**Kick-off: JEDEC tray that carries 2-inch waffle packs**

Assembly houses receive bare dies in 2-inch waffle packs, which their tray feeders cannot grip. They need a carrier tray that takes these packs through ordinary JEDEC tray feeders, stackers and placement machines. With each carrier we supply one waffle pack of our own; customers fill the other places with packs they have.

**Must fit**
- Thin JEDEC matrix tray (IEC 60286-5): body 315.0 x 135.9 mm within 0.25, 322.6 over the end tabs, 7.62 high, stacking at 6.35. Tabs, notches and orientation features follow the standard.
- Packs 50.8 mm square and 3.96 high, with one cut corner, about 7 g empty.

**Targets**
- At least eight packs a tray, on one even pitch in each direction.
- A pack may shift 0.5 mm in all along either axis, and turn 1 degree either way. The machine's camera corrects that much.
- An operator can lift out any pack without touching a die.
- Full tray, with dies: 220 g at most.
- Packs travel uncovered inside the machine. Dies 0.5 mm thick must stay in their pockets in a stack, and when a full tray is carried by its tabs under an empty one.
- The lowest tray bears 20 N from the trays above and their strap.
- Our pack holds at least 50 dies of 4.0 x 4.95 x 0.5 mm and stacks on its own kind.
- Use at 15 to 60 C, at earthed stations. Surface resistance: carrier 1e5 to 1e11 ohms a square, pack 1e3 to 1e5.
- Washing in deionised water and mild detergent; the carrier drains while level.

**Volume and making**
5,000 sets a year. We are a specialist tray moulder. Our tools open in one direction only, with no side movements, and there is no labour for assembly beyond trimming and inspection.

## Design

**What the machine and the stack ask for**

The rim is settled by the JEDEC standard. The freedom lies inside it: how packs are placed, what they rest on, and what covers their dies.

Three load cases matter. The lowest tray bears 20 N on its shoulder. A full tray at the 220 g limit weighs 2.2 N and may hang by its two tabs. An empty tray may be the only lid over 0.5 mm dies. The first two are light. The third is a matter of tenths of a millimetre and drives the heights.

**Ten packs, not twelve**

Across the 135.9 mm width there is room for two packs. Along the length, six look possible. But six mouths of 51.45 mm take 308.7 mm, and the lip is about 310.8 mm long at its top. That leaves 2.1 mm for seven walls, or 0.3 mm each, too thin to fill. Five a row gives ten packs and real dividers.

The nests sit on pitches of 64 and 60 mm. The first centre is 35.95 mm from the chamfered long side and 35.0 mm from the chamfered end, so two offsets and two pitches describe the tray to the machine.

**A grid instead of a plate**

A plate with ten pockets is the plain alternative. It holds water, and it is heavy. I make the whole middle a grid of 30 x 60 cells on pitches of 4 and 5 mm, and sink the nests into it. Each nest takes 14 x 11 cells. Two columns remain down the middle, one row remains between nests, and one row is left over at the far end.

The open cells remove about 37.2 cm3. At 1.2 g/cm3 that is 45 g. The carrier comes to an estimated 114 g; ten packs add 72 g and their dies 13 g, so a full tray is about 199 g. Filled in, it would be about 244 g and over the limit.

Cell walls are 1.27 mm thick at the top and thicken downward with 3 degrees of draft. Each hole is 2.3 x 3.3 mm at the nest floor, so water runs out, and a thin pin can push a pack up from below.

**Holding a pack that must also come out**

A close wall all round would locate a pack but leave nowhere for tweezers. I let short stubs of the cell walls stand into each nest: six on each cross wall and four on each long wall. Between them, wide bays leave 1.5 to 2.0 mm beside the pack at the top. The corners stay free.

The stubs' tips are 51.1 mm apart at the floor and lean out by 2.5 degrees to 51.45 mm. Our pack is widest 0.6 mm above the floor, where the tips are 51.15 mm apart, so it can shift 0.35 mm in all. The outermost stubs reach 20.8 mm from the middle, so turning stops at 0.176 / 20.8 = 0.0085 rad, or 0.5 degree either way.

A latch would hold the packs if the tray were tipped, but it adds an action at each pack and the machines keep trays level. Gravity is enough.

**Keeping dies in under the next tray**

A die gets out when the gap over its pocket reaches its own thickness, 0.5 mm. A seated pack's top is at 3.62 + 3.96 = 7.58 mm. With a plain underside, 1.6 mm above its foot, the next tray leaves 0.37 mm. I estimate that a full tray hung by its tabs sags 0.27 mm more than the empty one on top. Together that is 0.64 mm, and dies escape.

So the lattice under each nest stands 0.33 mm lower, as a pad of 48 x 45 mm at its root. The gap closes to 0.04 mm in a stack and to an estimated 0.31 mm when hung. The holes in the pad's face are 2.1 x 3.1 mm, smaller than the die. The rest of the underside clears the lip and dividers below by 0.33 mm, so the shoulder is meant to take the load.

**The rim and its loads**

The lip enters the next tray's recess with 0.51 mm of play in all, led by 7 degree faces. The skirt's flat foot is about 1.3 mm wide over some 790 mm of edge, notches deducted: 20 N / 1,000 mm2 = 0.02 MPa.

Hung by its tabs at 220 g, the tray sees about 89 N mm at mid-length. The two long rails alone, less the scallop, have a section modulus of about 30 mm3, which gives 3 MPa. Each tab is 2.0 mm thick and 92.1 mm long. With an empty tray on top it bears 1.6 N: 1.6 N x 3.8 mm / 61 mm3 = 0.1 MPa.

A solid border from grid to edge would be about 7 mm wide and 6 mm high beside 1.27 mm walls, and would sink and warp. Instead a rail about 3.3 mm thick surrounds the grid, tied to it by 1.27 mm ribs with open slots between.

**Our own pack**

The pack has 8 x 7 = 56 pockets, 0.7 mm deep. Their floors leave 0.14 mm round the die. The pockets are in a raised field, 45.7 mm square. A 46.0 mm recess underneath takes the field of another pack with 0.3 mm of play, and its roof closes those pockets to 0.04 mm. The foot is bevelled, so a pack finds its nest from 0.67 mm off centre.

**Material and moulding**

Milling is out: 1,800 cells a tray is nine million a year. Both pieces are injection moulded in one shot.

Polypropylene shrinks too much and too unevenly for a 315 mm length held to 0.25 mm. ABS would stand 60 C. I choose polycarbonate because it keeps more stiffness there and one resin family serves both pieces: a dissipative grade without carbon for the carrier, and a carbon-filled conductive grade for the pack. Both shrink about 0.6%.

The carrier's cells, slots, hooks and notches all open along the pull, with at least 1 degree of draft. One central gate would be 171 mm from the corners. Three gates, 105 mm apart under the middle divider, bring that to 86 mm. Ejector marks are sunk 0.1 mm on the divider tops and outer walls. The pack has one gate, under the middle of its die field. Gates are trimmed below the surface with a drill's point.

**From mould to feeder**

There are no bought parts or fasteners. Trim, clean and inspect the carrier for outline, warp and resistance. Lay it on its skirt, lower each pack with its cut corner toward the tray's chamfer, check that it lies flat, then stack or load.

**Check against the brief**

- Outline, tabs and heights: met as drawn. The 0.25 mm is 0.08% of the length, so shrinkage is to be tested. Notches, scallop and chamfer are drawn too, but have still to be compared with the standard's sheet.
- Packs: met, ten on even pitches.
- Shift and turn: met for our pack, 0.35 mm and 0.5 degree. A customer's pack that is 50.8 mm wide at the floor has 0.3 mm; their tolerances are to be asked.
- Removal: met, by tweezers or a pin.
- Full mass: about 199 g against 220 g, an estimate to be weighed.
- Dies retained: to be tested in a stack; missed when hung, if the tray warps by 0.8 mm. The hung gap is 0.31 mm by estimate. Warp adds to it; about 2.5 N of strap should flatten 0.8 mm in a stack, but a hung tray has no strap. The gap is then 0.31 + 0.8 = 1.11 mm, and dies escape. Before release this carry must be given a strap too, round tray and lid and clear of the tabs, to take the 0.8 mm out again; the model does not have this strap yet. Its pull, its places along the tray, its room in the machine and who takes it off before the trays are parted have still to be worked out: a strap at mid-length closes a gap there, but not one at the ends of a tray warped the other way. It is then to be tried on a warped pair in the machine's grip. Dies much thinner than 0.5 mm need the pack's own cover.
- Stack load: met at the foot, 0.02 MPa where polycarbonate yields at about 60 MPa; what touching pads pass through the packs has still to be worked out.
- Our pack: met, 56 dies, and it stacks.
- Temperature: met for stress, 3 MPa against a yield of over 40 MPa at 60 C; flatness after time at 60 C is to be tested.
- Resistance: set by the grades, to be tested on mouldings.
- Washing: every nest floor is open, so the bulk of the water drains; drops can cling in the small cells, so draining is to be tested, and the cells widened if they stay full. Ketones and alkalis attack polycarbonate and must be kept away.

Two weak spots stay open. The 0.04 mm over the packs is less than moulding variation, so some pads will touch, share the stack's load and may lift it off the 6.35 mm step. They must be set higher by the spread measured on packs and nests; the hung gap leaves 0.5 - 0.31 = 0.19 mm for that rise and for packs that sit low, together and before warp. And the nests are square: they accept a pack turned the wrong way, so the operator must watch the cut corner until each nest has a stop that only this corner clears. The model has none yet, and the smallest cut on customers' packs must be known first.

design.py (build123d, millimetres) builds the pieces and their assembly, and ends with product, the parts list, where each made piece names the folder of its shop programs. Its other words: bodies: what moves as one, the first standing still; joints: a tree, each at 0 in the pose drawn; loose: taken away before the rest moves; stops: copies that meet at the end of a range; order: each copy with the way it comes from, and how far; show: about six seconds of the product at work; carries: the load of its use; yearly: how many are made in a year; spec: the ratings, loads, sizes and flows of such a product.

FILE: design.py
"""JEDEC carrier tray for ten 2-inch waffle packs, with one pack in its first nest."""
from itertools import pairwise
from math import atan, degrees, radians, sqrt, tan

from build123d import *


# Rim: JEDEC thin matrix tray (IEC 60286-5)
WIDTH, LENGTH, HEIGHT = 135.9, 315.0, 7.62
SHOULDER = 6.35  # stacking step
CORNER_R, PIN1_CHAMFER = 1.6, 3.0
LIP_W, LIP_L, LIP_R = 132.08, 311.15, 0.5
RECESS_W, RECESS_L, SKIRT_R = 132.59, 311.66, 0.3  # takes the lip of the tray below
UNDERSIDE = 1.6  # roof of the recess, 0.33 over the lip and dividers of the tray below
STACK_SLOPE, DRAFT = 7, 1
SCALLOP_R, SCALLOP_DEPTH = 4.75, 0.8
TAB_W, TAB_OUT, TAB_INSET, TAB_R, TAB_ROOT_R = 92.1, 3.8, 12.7, 2.54, 1.0
TAB_T, HOOK_T, HOOK_W, BEVEL_W, BEVEL_ANGLE = 2.0, 3.5, 2.5, 1.3, 30  # hook under each tab
NOTCH_L, NOTCH_H, NOTCH_DEPTH, NOTCH_R, NOTCH_PITCH = 25.4, 2.54, 2.2, 1.0, 221.0  # handling notches
LIP_GAP, LIP_GAP_X, LIP_GAP_Y = 2.5, 8.2, -5.4

# Grid of cells, tied to the rail by ribs
PITCH_X, PITCH_Y, COLUMNS, ROWS = 4, 5, 30, 60
WALL, CELL_DRAFT = 1.27, 3
GRID_W, GRID_L = COLUMNS * PITCH_X, ROWS * PITCH_Y
RAIL_W, RAIL_L = 129.4, 308.5  # inside the rail
SIDE_RIB_PITCH, SIDE_RIBS, END_RIB_PITCH, END_RIBS = 20, 16, 16, 7
RIB_UNDERSIDE = 2.54  # roof of the channel between grid and rail
EJECTOR_D, EJECTOR_PITCH, EJECTORS = 1.7, 16, 6  # along each cross divider
MARK_DEPTH = 0.1  # ejector marks are sunk below the seating and stacking faces, depth
GATE_PITCH, GATES = 105, 3  # under crossings of the middle divider
GATE_SPOT_D, GATE_SPOT_ANGLE = 2.5, 118  # a drill's point trims each gate to below the surface

# Nests for 2-inch waffle packs
NEST_W, NEST_L, NEST_DEPTH = 14 * PITCH_X, 11 * PITCH_Y, 4.0
NEST_PITCH_X, NEST_PITCH_Y, NEST_COLUMNS, NEST_ROWS = 64, 60, 2, 5
NEST_SHIFT = -PITCH_Y / 2  # leaves one row of cells at the far end
NUBS_X, NUBS_Y = (12, 16, 20), (12.5, 17.5)  # either side of the nest's middle
SEAT, SEAT_DRAFT = 51.1, 2.5  # waffle nest: between the nubs' tips at the floor, opening toward the mouth
FLOOR = HEIGHT - NEST_DEPTH
PAD_W, PAD_L = 12 * PITCH_X, 9 * PITCH_Y  # under each nest: closes the die pockets in the tray below
PAD_UNDERSIDE, PAD_SLOPE = HEIGHT - SHOULDER, 30

# 2-inch waffle pack
PACK, PACK_R, PACK_CHAMFER = 50.8, 1.3, 2.5
PACK_H, FLANGE_H = 3.96, 2.76  # heights within the nest
FOOT_H, FOOT_SLOPE = 0.6, 30  # bevel that leads the pack in between the nubs
FIELD, FIELD_R = 45.7, 0.6
PACK_RECESS, PACK_RECESS_H = 46.0, 1.24  # takes the field of the pack below; its roof closes those pockets
POCKET_W, POCKET_L = 4.65, 5.6
POCKET_DEPTH, POCKET_SLOPE = 0.7, 15  # the floor leaves 0.14 round a die of 4.0 x 4.95 x 0.5
POCKET_PITCH_X, POCKET_PITCH_Y, POCKET_COLUMNS, POCKET_ROWS = 5.55, 6.4, 8, 7
MARK_LINE, BIG_MARK_AT = 24.1, 21.2  # ejector marks along the flange
BIG_MARK_D, MARK_D, SMALL_MARK_D, RING_CORE_D = 2.2, 1.5, 1.1, 0.7
DIMPLE_D, DIMPLE_DEPTH = 1.3, 0.3  # over the centre gate

NEST_CENTRES = [Pos(0, NEST_SHIFT) * place for place in GridLocations(NEST_PITCH_X, NEST_PITCH_Y, NEST_COLUMNS, NEST_ROWS)]
FIRST_NEST = NEST_CENTRES[NEST_ROWS].position + (0, 0, FLOOR)  # beside the pin 1 chamfer
CELLS = GridLocations(PITCH_X, PITCH_Y, COLUMNS, ROWS).local_locations
CARRIER_GATES = [place.position + (0, 0, UNDERSIDE) for place in GridLocations(0, GATE_PITCH, 1, GATES)]
PACK_GATE = Vector(0, 0, PACK_RECESS_H)  # in the middle of the die field, underneath


def tapered_down(sketch, top, depth, angle):
    """The sketch at height top, extruded down and narrowing by the draft angle."""
    with BuildPart() as prism:
        extrude(Pos(Z=top) * sketch, amount=depth, dir=(0, 0, -1))
        draft(prism.faces().filter_by(lambda face: abs(face.normal_at().Z) < 0.001), Plane.XY.offset(top), -angle)
    return prism.part


def keyed_outline(width, length, cut, radius=0):
    """A rectangle with the pin 1 corner cut off and the other three rounded."""
    with BuildSketch() as outline:
        Rectangle(width, length)
        pin1, *others = outline.vertices().sort_by_distance((width, -length, 0))
        if radius:
            fillet(others, radius)
        chamfer(outline.vertices().sort_by_distance(pin1)[0], cut)
    return outline.sketch


def rim_outline(width, length, radius=0):
    """An outline that runs parallel to the tray's edge."""
    return keyed_outline(width, length, PIN1_CHAMFER - (WIDTH - width) / 2 * (2 - sqrt(2)), radius)


def gate_spots(gates):
    """The shallow cones that are left where the gates are trimmed."""
    depth = GATE_SPOT_D / 2 / tan(radians(GATE_SPOT_ANGLE / 2))
    return [Solid.make_cone(GATE_SPOT_D / 2, 0, depth, Plane(gate)) for gate in gates]


def rim():
    """The solid JEDEC outline with tabs, lip, skirt and notches."""
    end, tip = LENGTH / 2, LENGTH / 2 + TAB_OUT
    tab_z, hook_z, lean = SHOULDER - TAB_T, SHOULDER - HOOK_T, tan(radians(DRAFT))
    with BuildPart() as body:
        with BuildSketch(mode=Mode.PRIVATE) as plan:
            add(rim_outline(WIDTH, LENGTH, CORNER_R))
            with Locations((WIDTH / 2 - TAB_INSET - TAB_W / 2, 0)):
                RectangleRounded(TAB_W, 2 * tip, TAB_R)
            roots = [v for v in plan.vertices() if abs(abs(v.Y) - end) < 0.01 and abs(v.X) < WIDTH / 2 - TAB_INSET / 2]
            fillet(roots, TAB_ROOT_R)
            with Locations((WIDTH / 2 + SCALLOP_R - SCALLOP_DEPTH, 0)):
                Circle(SCALLOP_R, mode=Mode.SUBTRACT)
        add(tapered_down(plan.sketch, SHOULDER, SHOULDER, DRAFT))
        # hooks under the tabs
        with BuildSketch(Plane.YZ):
            Polygon((end - SHOULDER * lean, 0), (tip, 0), (tip, hook_z + BEVEL_W * tan(radians(BEVEL_ANGLE))),
                    (tip - BEVEL_W, hook_z), (tip - HOOK_W, hook_z), (tip - HOOK_W - (tab_z - hook_z) * lean, tab_z),
                    (end - TAB_T * lean, tab_z), align=None)
            mirror(about=Plane.YZ)
        extrude(amount=WIDTH / 2, both=True, mode=Mode.SUBTRACT)
        # stacking lip, with a gap in each side
        with BuildSketch(Plane.XY.offset(SHOULDER)):
            add(rim_outline(LIP_W, LIP_L, LIP_R))
        extrude(amount=HEIGHT - SHOULDER, taper=STACK_SLOPE)
        with BuildSketch(mode=Mode.PRIVATE) as gaps:
            with Locations((LIP_GAP_X, 0)):
                Rectangle(LIP_GAP, LENGTH)
            with Locations((0, LIP_GAP_Y)):
                Rectangle(WIDTH, LIP_GAP)
            Rectangle(GRID_W + 2 * WALL, GRID_L + 2 * WALL, mode=Mode.SUBTRACT)
        add([tapered_down(gap, HEIGHT, HEIGHT - SHOULDER, DRAFT) for gap in gaps.faces()], mode=Mode.SUBTRACT)
        # stacking recess
        with BuildSketch():
            add(rim_outline(RECESS_W, RECESS_L, LIP_R))
        extrude(amount=UNDERSIDE, taper=STACK_SLOPE, mode=Mode.SUBTRACT)
        fillet(body.faces().sort_by(Axis.Z)[0].inner_wires()[0].edges(), SKIRT_R)
        # handling notches
        with BuildPart(mode=Mode.SUBTRACT) as notches:
            with BuildSketch(), GridLocations(WIDTH, NOTCH_PITCH, 2, 2):
                Rectangle(2 * NOTCH_DEPTH, NOTCH_L)
            extrude(amount=NOTCH_H, taper=DRAFT)
            fillet(notches.edges().group_by(Axis.Z)[-1].filter_by(Axis.X), NOTCH_R)
    return body.part


def channel():
    """The channel under the ribs; its sloping walls meet the feet of the slots."""
    depth = RIB_UNDERSIDE - UNDERSIDE
    slope = degrees(atan((HEIGHT - RIB_UNDERSIDE) * tan(radians(DRAFT)) / depth))
    with BuildPart() as ring:
        with BuildSketch(Plane.XY.offset(UNDERSIDE)):
            add(rim_outline(RAIL_W, RAIL_L))
            Rectangle(GRID_W + WALL, GRID_L + WALL, mode=Mode.SUBTRACT)
        extrude(amount=depth)
        draft(ring.faces().filter_by(lambda face: abs(face.normal_at().Z) < 0.001), Plane.XY.offset(UNDERSIDE), slope)
    return ring.part


def nest_room():
    """One nest: the grid is left out, but for the stubs of its walls that locate the pack."""
    xs = sorted(side * x for x in (*NUBS_X, NEST_W / 2) for side in (-1, 1))
    ys = sorted(side * y for y in (*NUBS_Y, NEST_L / 2) for side in (-1, 1))
    with BuildSketch() as bays:
        for x0, x1 in pairwise(xs):
            for y0, y1 in pairwise(ys):
                with Locations(((x0 + x1) / 2, (y0 + y1) / 2)):
                    Rectangle(x1 - x0 - WALL, y1 - y0 - WALL)
    seat_top = SEAT + 2 * NEST_DEPTH * tan(radians(SEAT_DRAFT))
    with BuildSketch() as seat:
        Rectangle(seat_top, seat_top)
    with BuildPart() as room:
        add([tapered_down(bay, HEIGHT, NEST_DEPTH, CELL_DRAFT) for bay in bays.faces()])
        add(tapered_down(seat.sketch, HEIGHT, NEST_DEPTH, SEAT_DRAFT))
    return room.part


def cell_cores(cells, bottom):
    """Tapered cells of the grid, from the top face down to that height."""
    with BuildSketch() as cell:
        Rectangle(PITCH_X - WALL, PITCH_Y - WALL)
    core = tapered_down(cell.sketch, HEIGHT, HEIGHT - bottom, CELL_DRAFT)
    return [place * core for place in cells]


def carrier_frame():
    """The carrier with its slots and nests, before the cells are opened."""
    with BuildSketch() as slots:
        add(rim_outline(RAIL_W, RAIL_L))
        Rectangle(GRID_W + WALL, GRID_L + WALL, mode=Mode.SUBTRACT)
        with GridLocations(0, SIDE_RIB_PITCH, 1, SIDE_RIBS):
            Rectangle(WIDTH, WALL, mode=Mode.SUBTRACT)
        with GridLocations(END_RIB_PITCH, 0, END_RIBS, 1):
            Rectangle(WALL, LENGTH, mode=Mode.SUBTRACT)
        with GridLocations(GRID_W, 0, 2, 1):
            Rectangle(WALL, LENGTH, mode=Mode.SUBTRACT)
    with BuildSketch() as pad:
        Rectangle(PAD_W, PAD_L)
    with BuildPart() as frame:
        add(rim())
        # slots between the ribs, and the channel under them
        add([tapered_down(slot, HEIGHT, HEIGHT - RIB_UNDERSIDE, DRAFT) for slot in slots.faces()], mode=Mode.SUBTRACT)
        add(channel(), mode=Mode.SUBTRACT)
        # ejector marks on the outer walls and along the cross dividers
        with Locations((0, 0, HEIGHT)), GridLocations(GRID_W, NEST_PITCH_Y, 2, NEST_ROWS + 1):
            Hole(EJECTOR_D / 2, MARK_DEPTH)
        with Locations((0, NEST_SHIFT + NEST_L / 2, HEIGHT)), GridLocations(EJECTOR_PITCH, NEST_PITCH_Y, EJECTORS, NEST_ROWS):
            Hole(EJECTOR_D / 2, MARK_DEPTH)
        # nests, each with its pad underneath
        with Locations(NEST_CENTRES):
            add(nest_room(), mode=Mode.SUBTRACT)
            add(tapered_down(pad.sketch, UNDERSIDE, UNDERSIDE - PAD_UNDERSIDE, PAD_SLOPE))
    return frame.part


def make_carrier():
    with BuildPart() as carrier:
        add(carrier_frame())
        add(gate_spots(CARRIER_GATES), mode=Mode.SUBTRACT)
        add(cell_cores(CELLS, 0), mode=Mode.SUBTRACT)  # through dividers and floors alike
    return carrier.part


def moulded_pack():
    """The waffle pack before its gate is trimmed."""
    flange, field = keyed_outline(PACK, PACK, PACK_CHAMFER, PACK_R), Plane.XY.offset(FLANGE_H)
    with BuildPart() as pack:
        extrude(Pos(Z=FOOT_H) * flange, amount=FLANGE_H - FOOT_H, taper=DRAFT)
        add(tapered_down(flange, FOOT_H, FOOT_H, FOOT_SLOPE))
        with BuildSketch(field):
            RectangleRounded(FIELD, FIELD, FIELD_R)
        extrude(amount=PACK_H - FLANGE_H, taper=STACK_SLOPE)
        with BuildSketch():
            RectangleRounded(PACK_RECESS, PACK_RECESS, FIELD_R)
        extrude(amount=PACK_RECESS_H, taper=STACK_SLOPE, mode=Mode.SUBTRACT)
        # die pockets
        with BuildSketch(mode=Mode.PRIVATE) as pocket:
            Rectangle(POCKET_W, POCKET_L)
        with GridLocations(POCKET_PITCH_X, POCKET_PITCH_Y, POCKET_COLUMNS, POCKET_ROWS):
            add(tapered_down(pocket.sketch, PACK_H, POCKET_DEPTH, POCKET_SLOPE), mode=Mode.SUBTRACT)
        # ejector marks round the flange, a ring in each far corner
        with BuildSketch(field):
            with GridLocations(2 * BIG_MARK_AT, 2 * MARK_LINE, 2, 2):
                Circle(BIG_MARK_D / 2)
            with GridLocations(2 * MARK_LINE, 2 * BIG_MARK_AT, 2, 2):
                Circle(BIG_MARK_D / 2)
            with GridLocations(2 * POCKET_PITCH_X, 2 * MARK_LINE, 3, 2):
                Circle(MARK_D / 2)
            with GridLocations(2 * MARK_LINE, 2 * POCKET_PITCH_Y, 2, 3):
                Circle(MARK_D / 2)
            with Locations((-MARK_LINE, MARK_LINE), (MARK_LINE, MARK_LINE)):
                Circle(MARK_D / 2)
                Circle(RING_CORE_D / 2, mode=Mode.SUBTRACT)
        extrude(amount=-MARK_DEPTH, mode=Mode.SUBTRACT)
        # ejector marks on every other crossing of the pocket walls, and a dimple in the middle
        crossings = GridLocations(POCKET_PITCH_X, POCKET_PITCH_Y, POCKET_COLUMNS - 1, POCKET_ROWS - 1).local_locations
        with Locations((0, 0, PACK_H)):
            with Locations([place for n, place in enumerate(crossings) if sum(divmod(n, POCKET_ROWS - 1)) % 2 == 0]):
                Hole(SMALL_MARK_D / 2, MARK_DEPTH)
            Hole(DIMPLE_D / 2, DIMPLE_DEPTH)
    return pack.part


def make_waffle_pack():
    with BuildPart() as pack:
        add(moulded_pack())
        add(gate_spots([PACK_GATE]), mode=Mode.SUBTRACT)
    return pack.part


if __name__ == "__main__":
    assembly = Compound(children=[
        Location() * make_carrier(),  # Carrier-1
        Location(FIRST_NEST) * make_waffle_pack(),  # Waffle pack-1
    ])

product = {
    "name": "JEDEC carrier tray for ten 2-inch waffle packs",
    "yearly": 5000,
    "pieces": {
        "Carrier": {"folder": "carrier", "material": "PC ESD", "finish": "#4f73ad plastic"},
        # Carbon-filled and conductive
        "Waffle pack": {"folder": "waffle_pack", "material": "PC ESD", "finish": "#3c3c3e plastic"},
    },
    "bodies": {"tray": ["Carrier-1"], "pack": ["Waffle pack-1"]},
    # The pack only lies in its nest, by its weight, and is free of the nubs after a lift of 4.
    "joints": [{"name": "lift", "type": "slide", "on": "tray", "moves": "pack", "at": list(FIRST_NEST),
                "axis": [0, 0, 1], "range": [0, 40], "loose": True}],
    "stops": [{"joint": "lift", "at": 0, "between": ["Waffle pack-1", "Carrier-1"]}],
    "order": [{"put": ["Carrier-1"]}, {"put": ["Waffle pack-1"], "from": [0, 0, 1], "travel": 10}],
    "show": [{"move": {"lift": 40}, "seconds": 3}, {"move": {"lift": 0}, "seconds": 3}],
    # Six full trays and their strap; they bear on the shoulder alone
    "carries": [{"on": ["Carrier-1"], "newtons": 20}],
    "spec": {
        "size": [WIDTH, LENGTH + 2 * TAB_OUT, HEIGHT],
        "range_c": [15, 60],
        "ohms_a_square": {"Carrier-1": [1e5, 1e11], "Waffle pack-1": [1e3, 1e5]},
        "mates": [["Carrier-1", "JEDEC tray"],
                  *[["Carrier-1", "waffle nest 50.8", list(nest.position + (0, 0, FLOOR)), [0, 0, 1]] for nest in NEST_CENTRES],
                  ["Waffle pack-1", "waffle 50.8"]],
    },
}
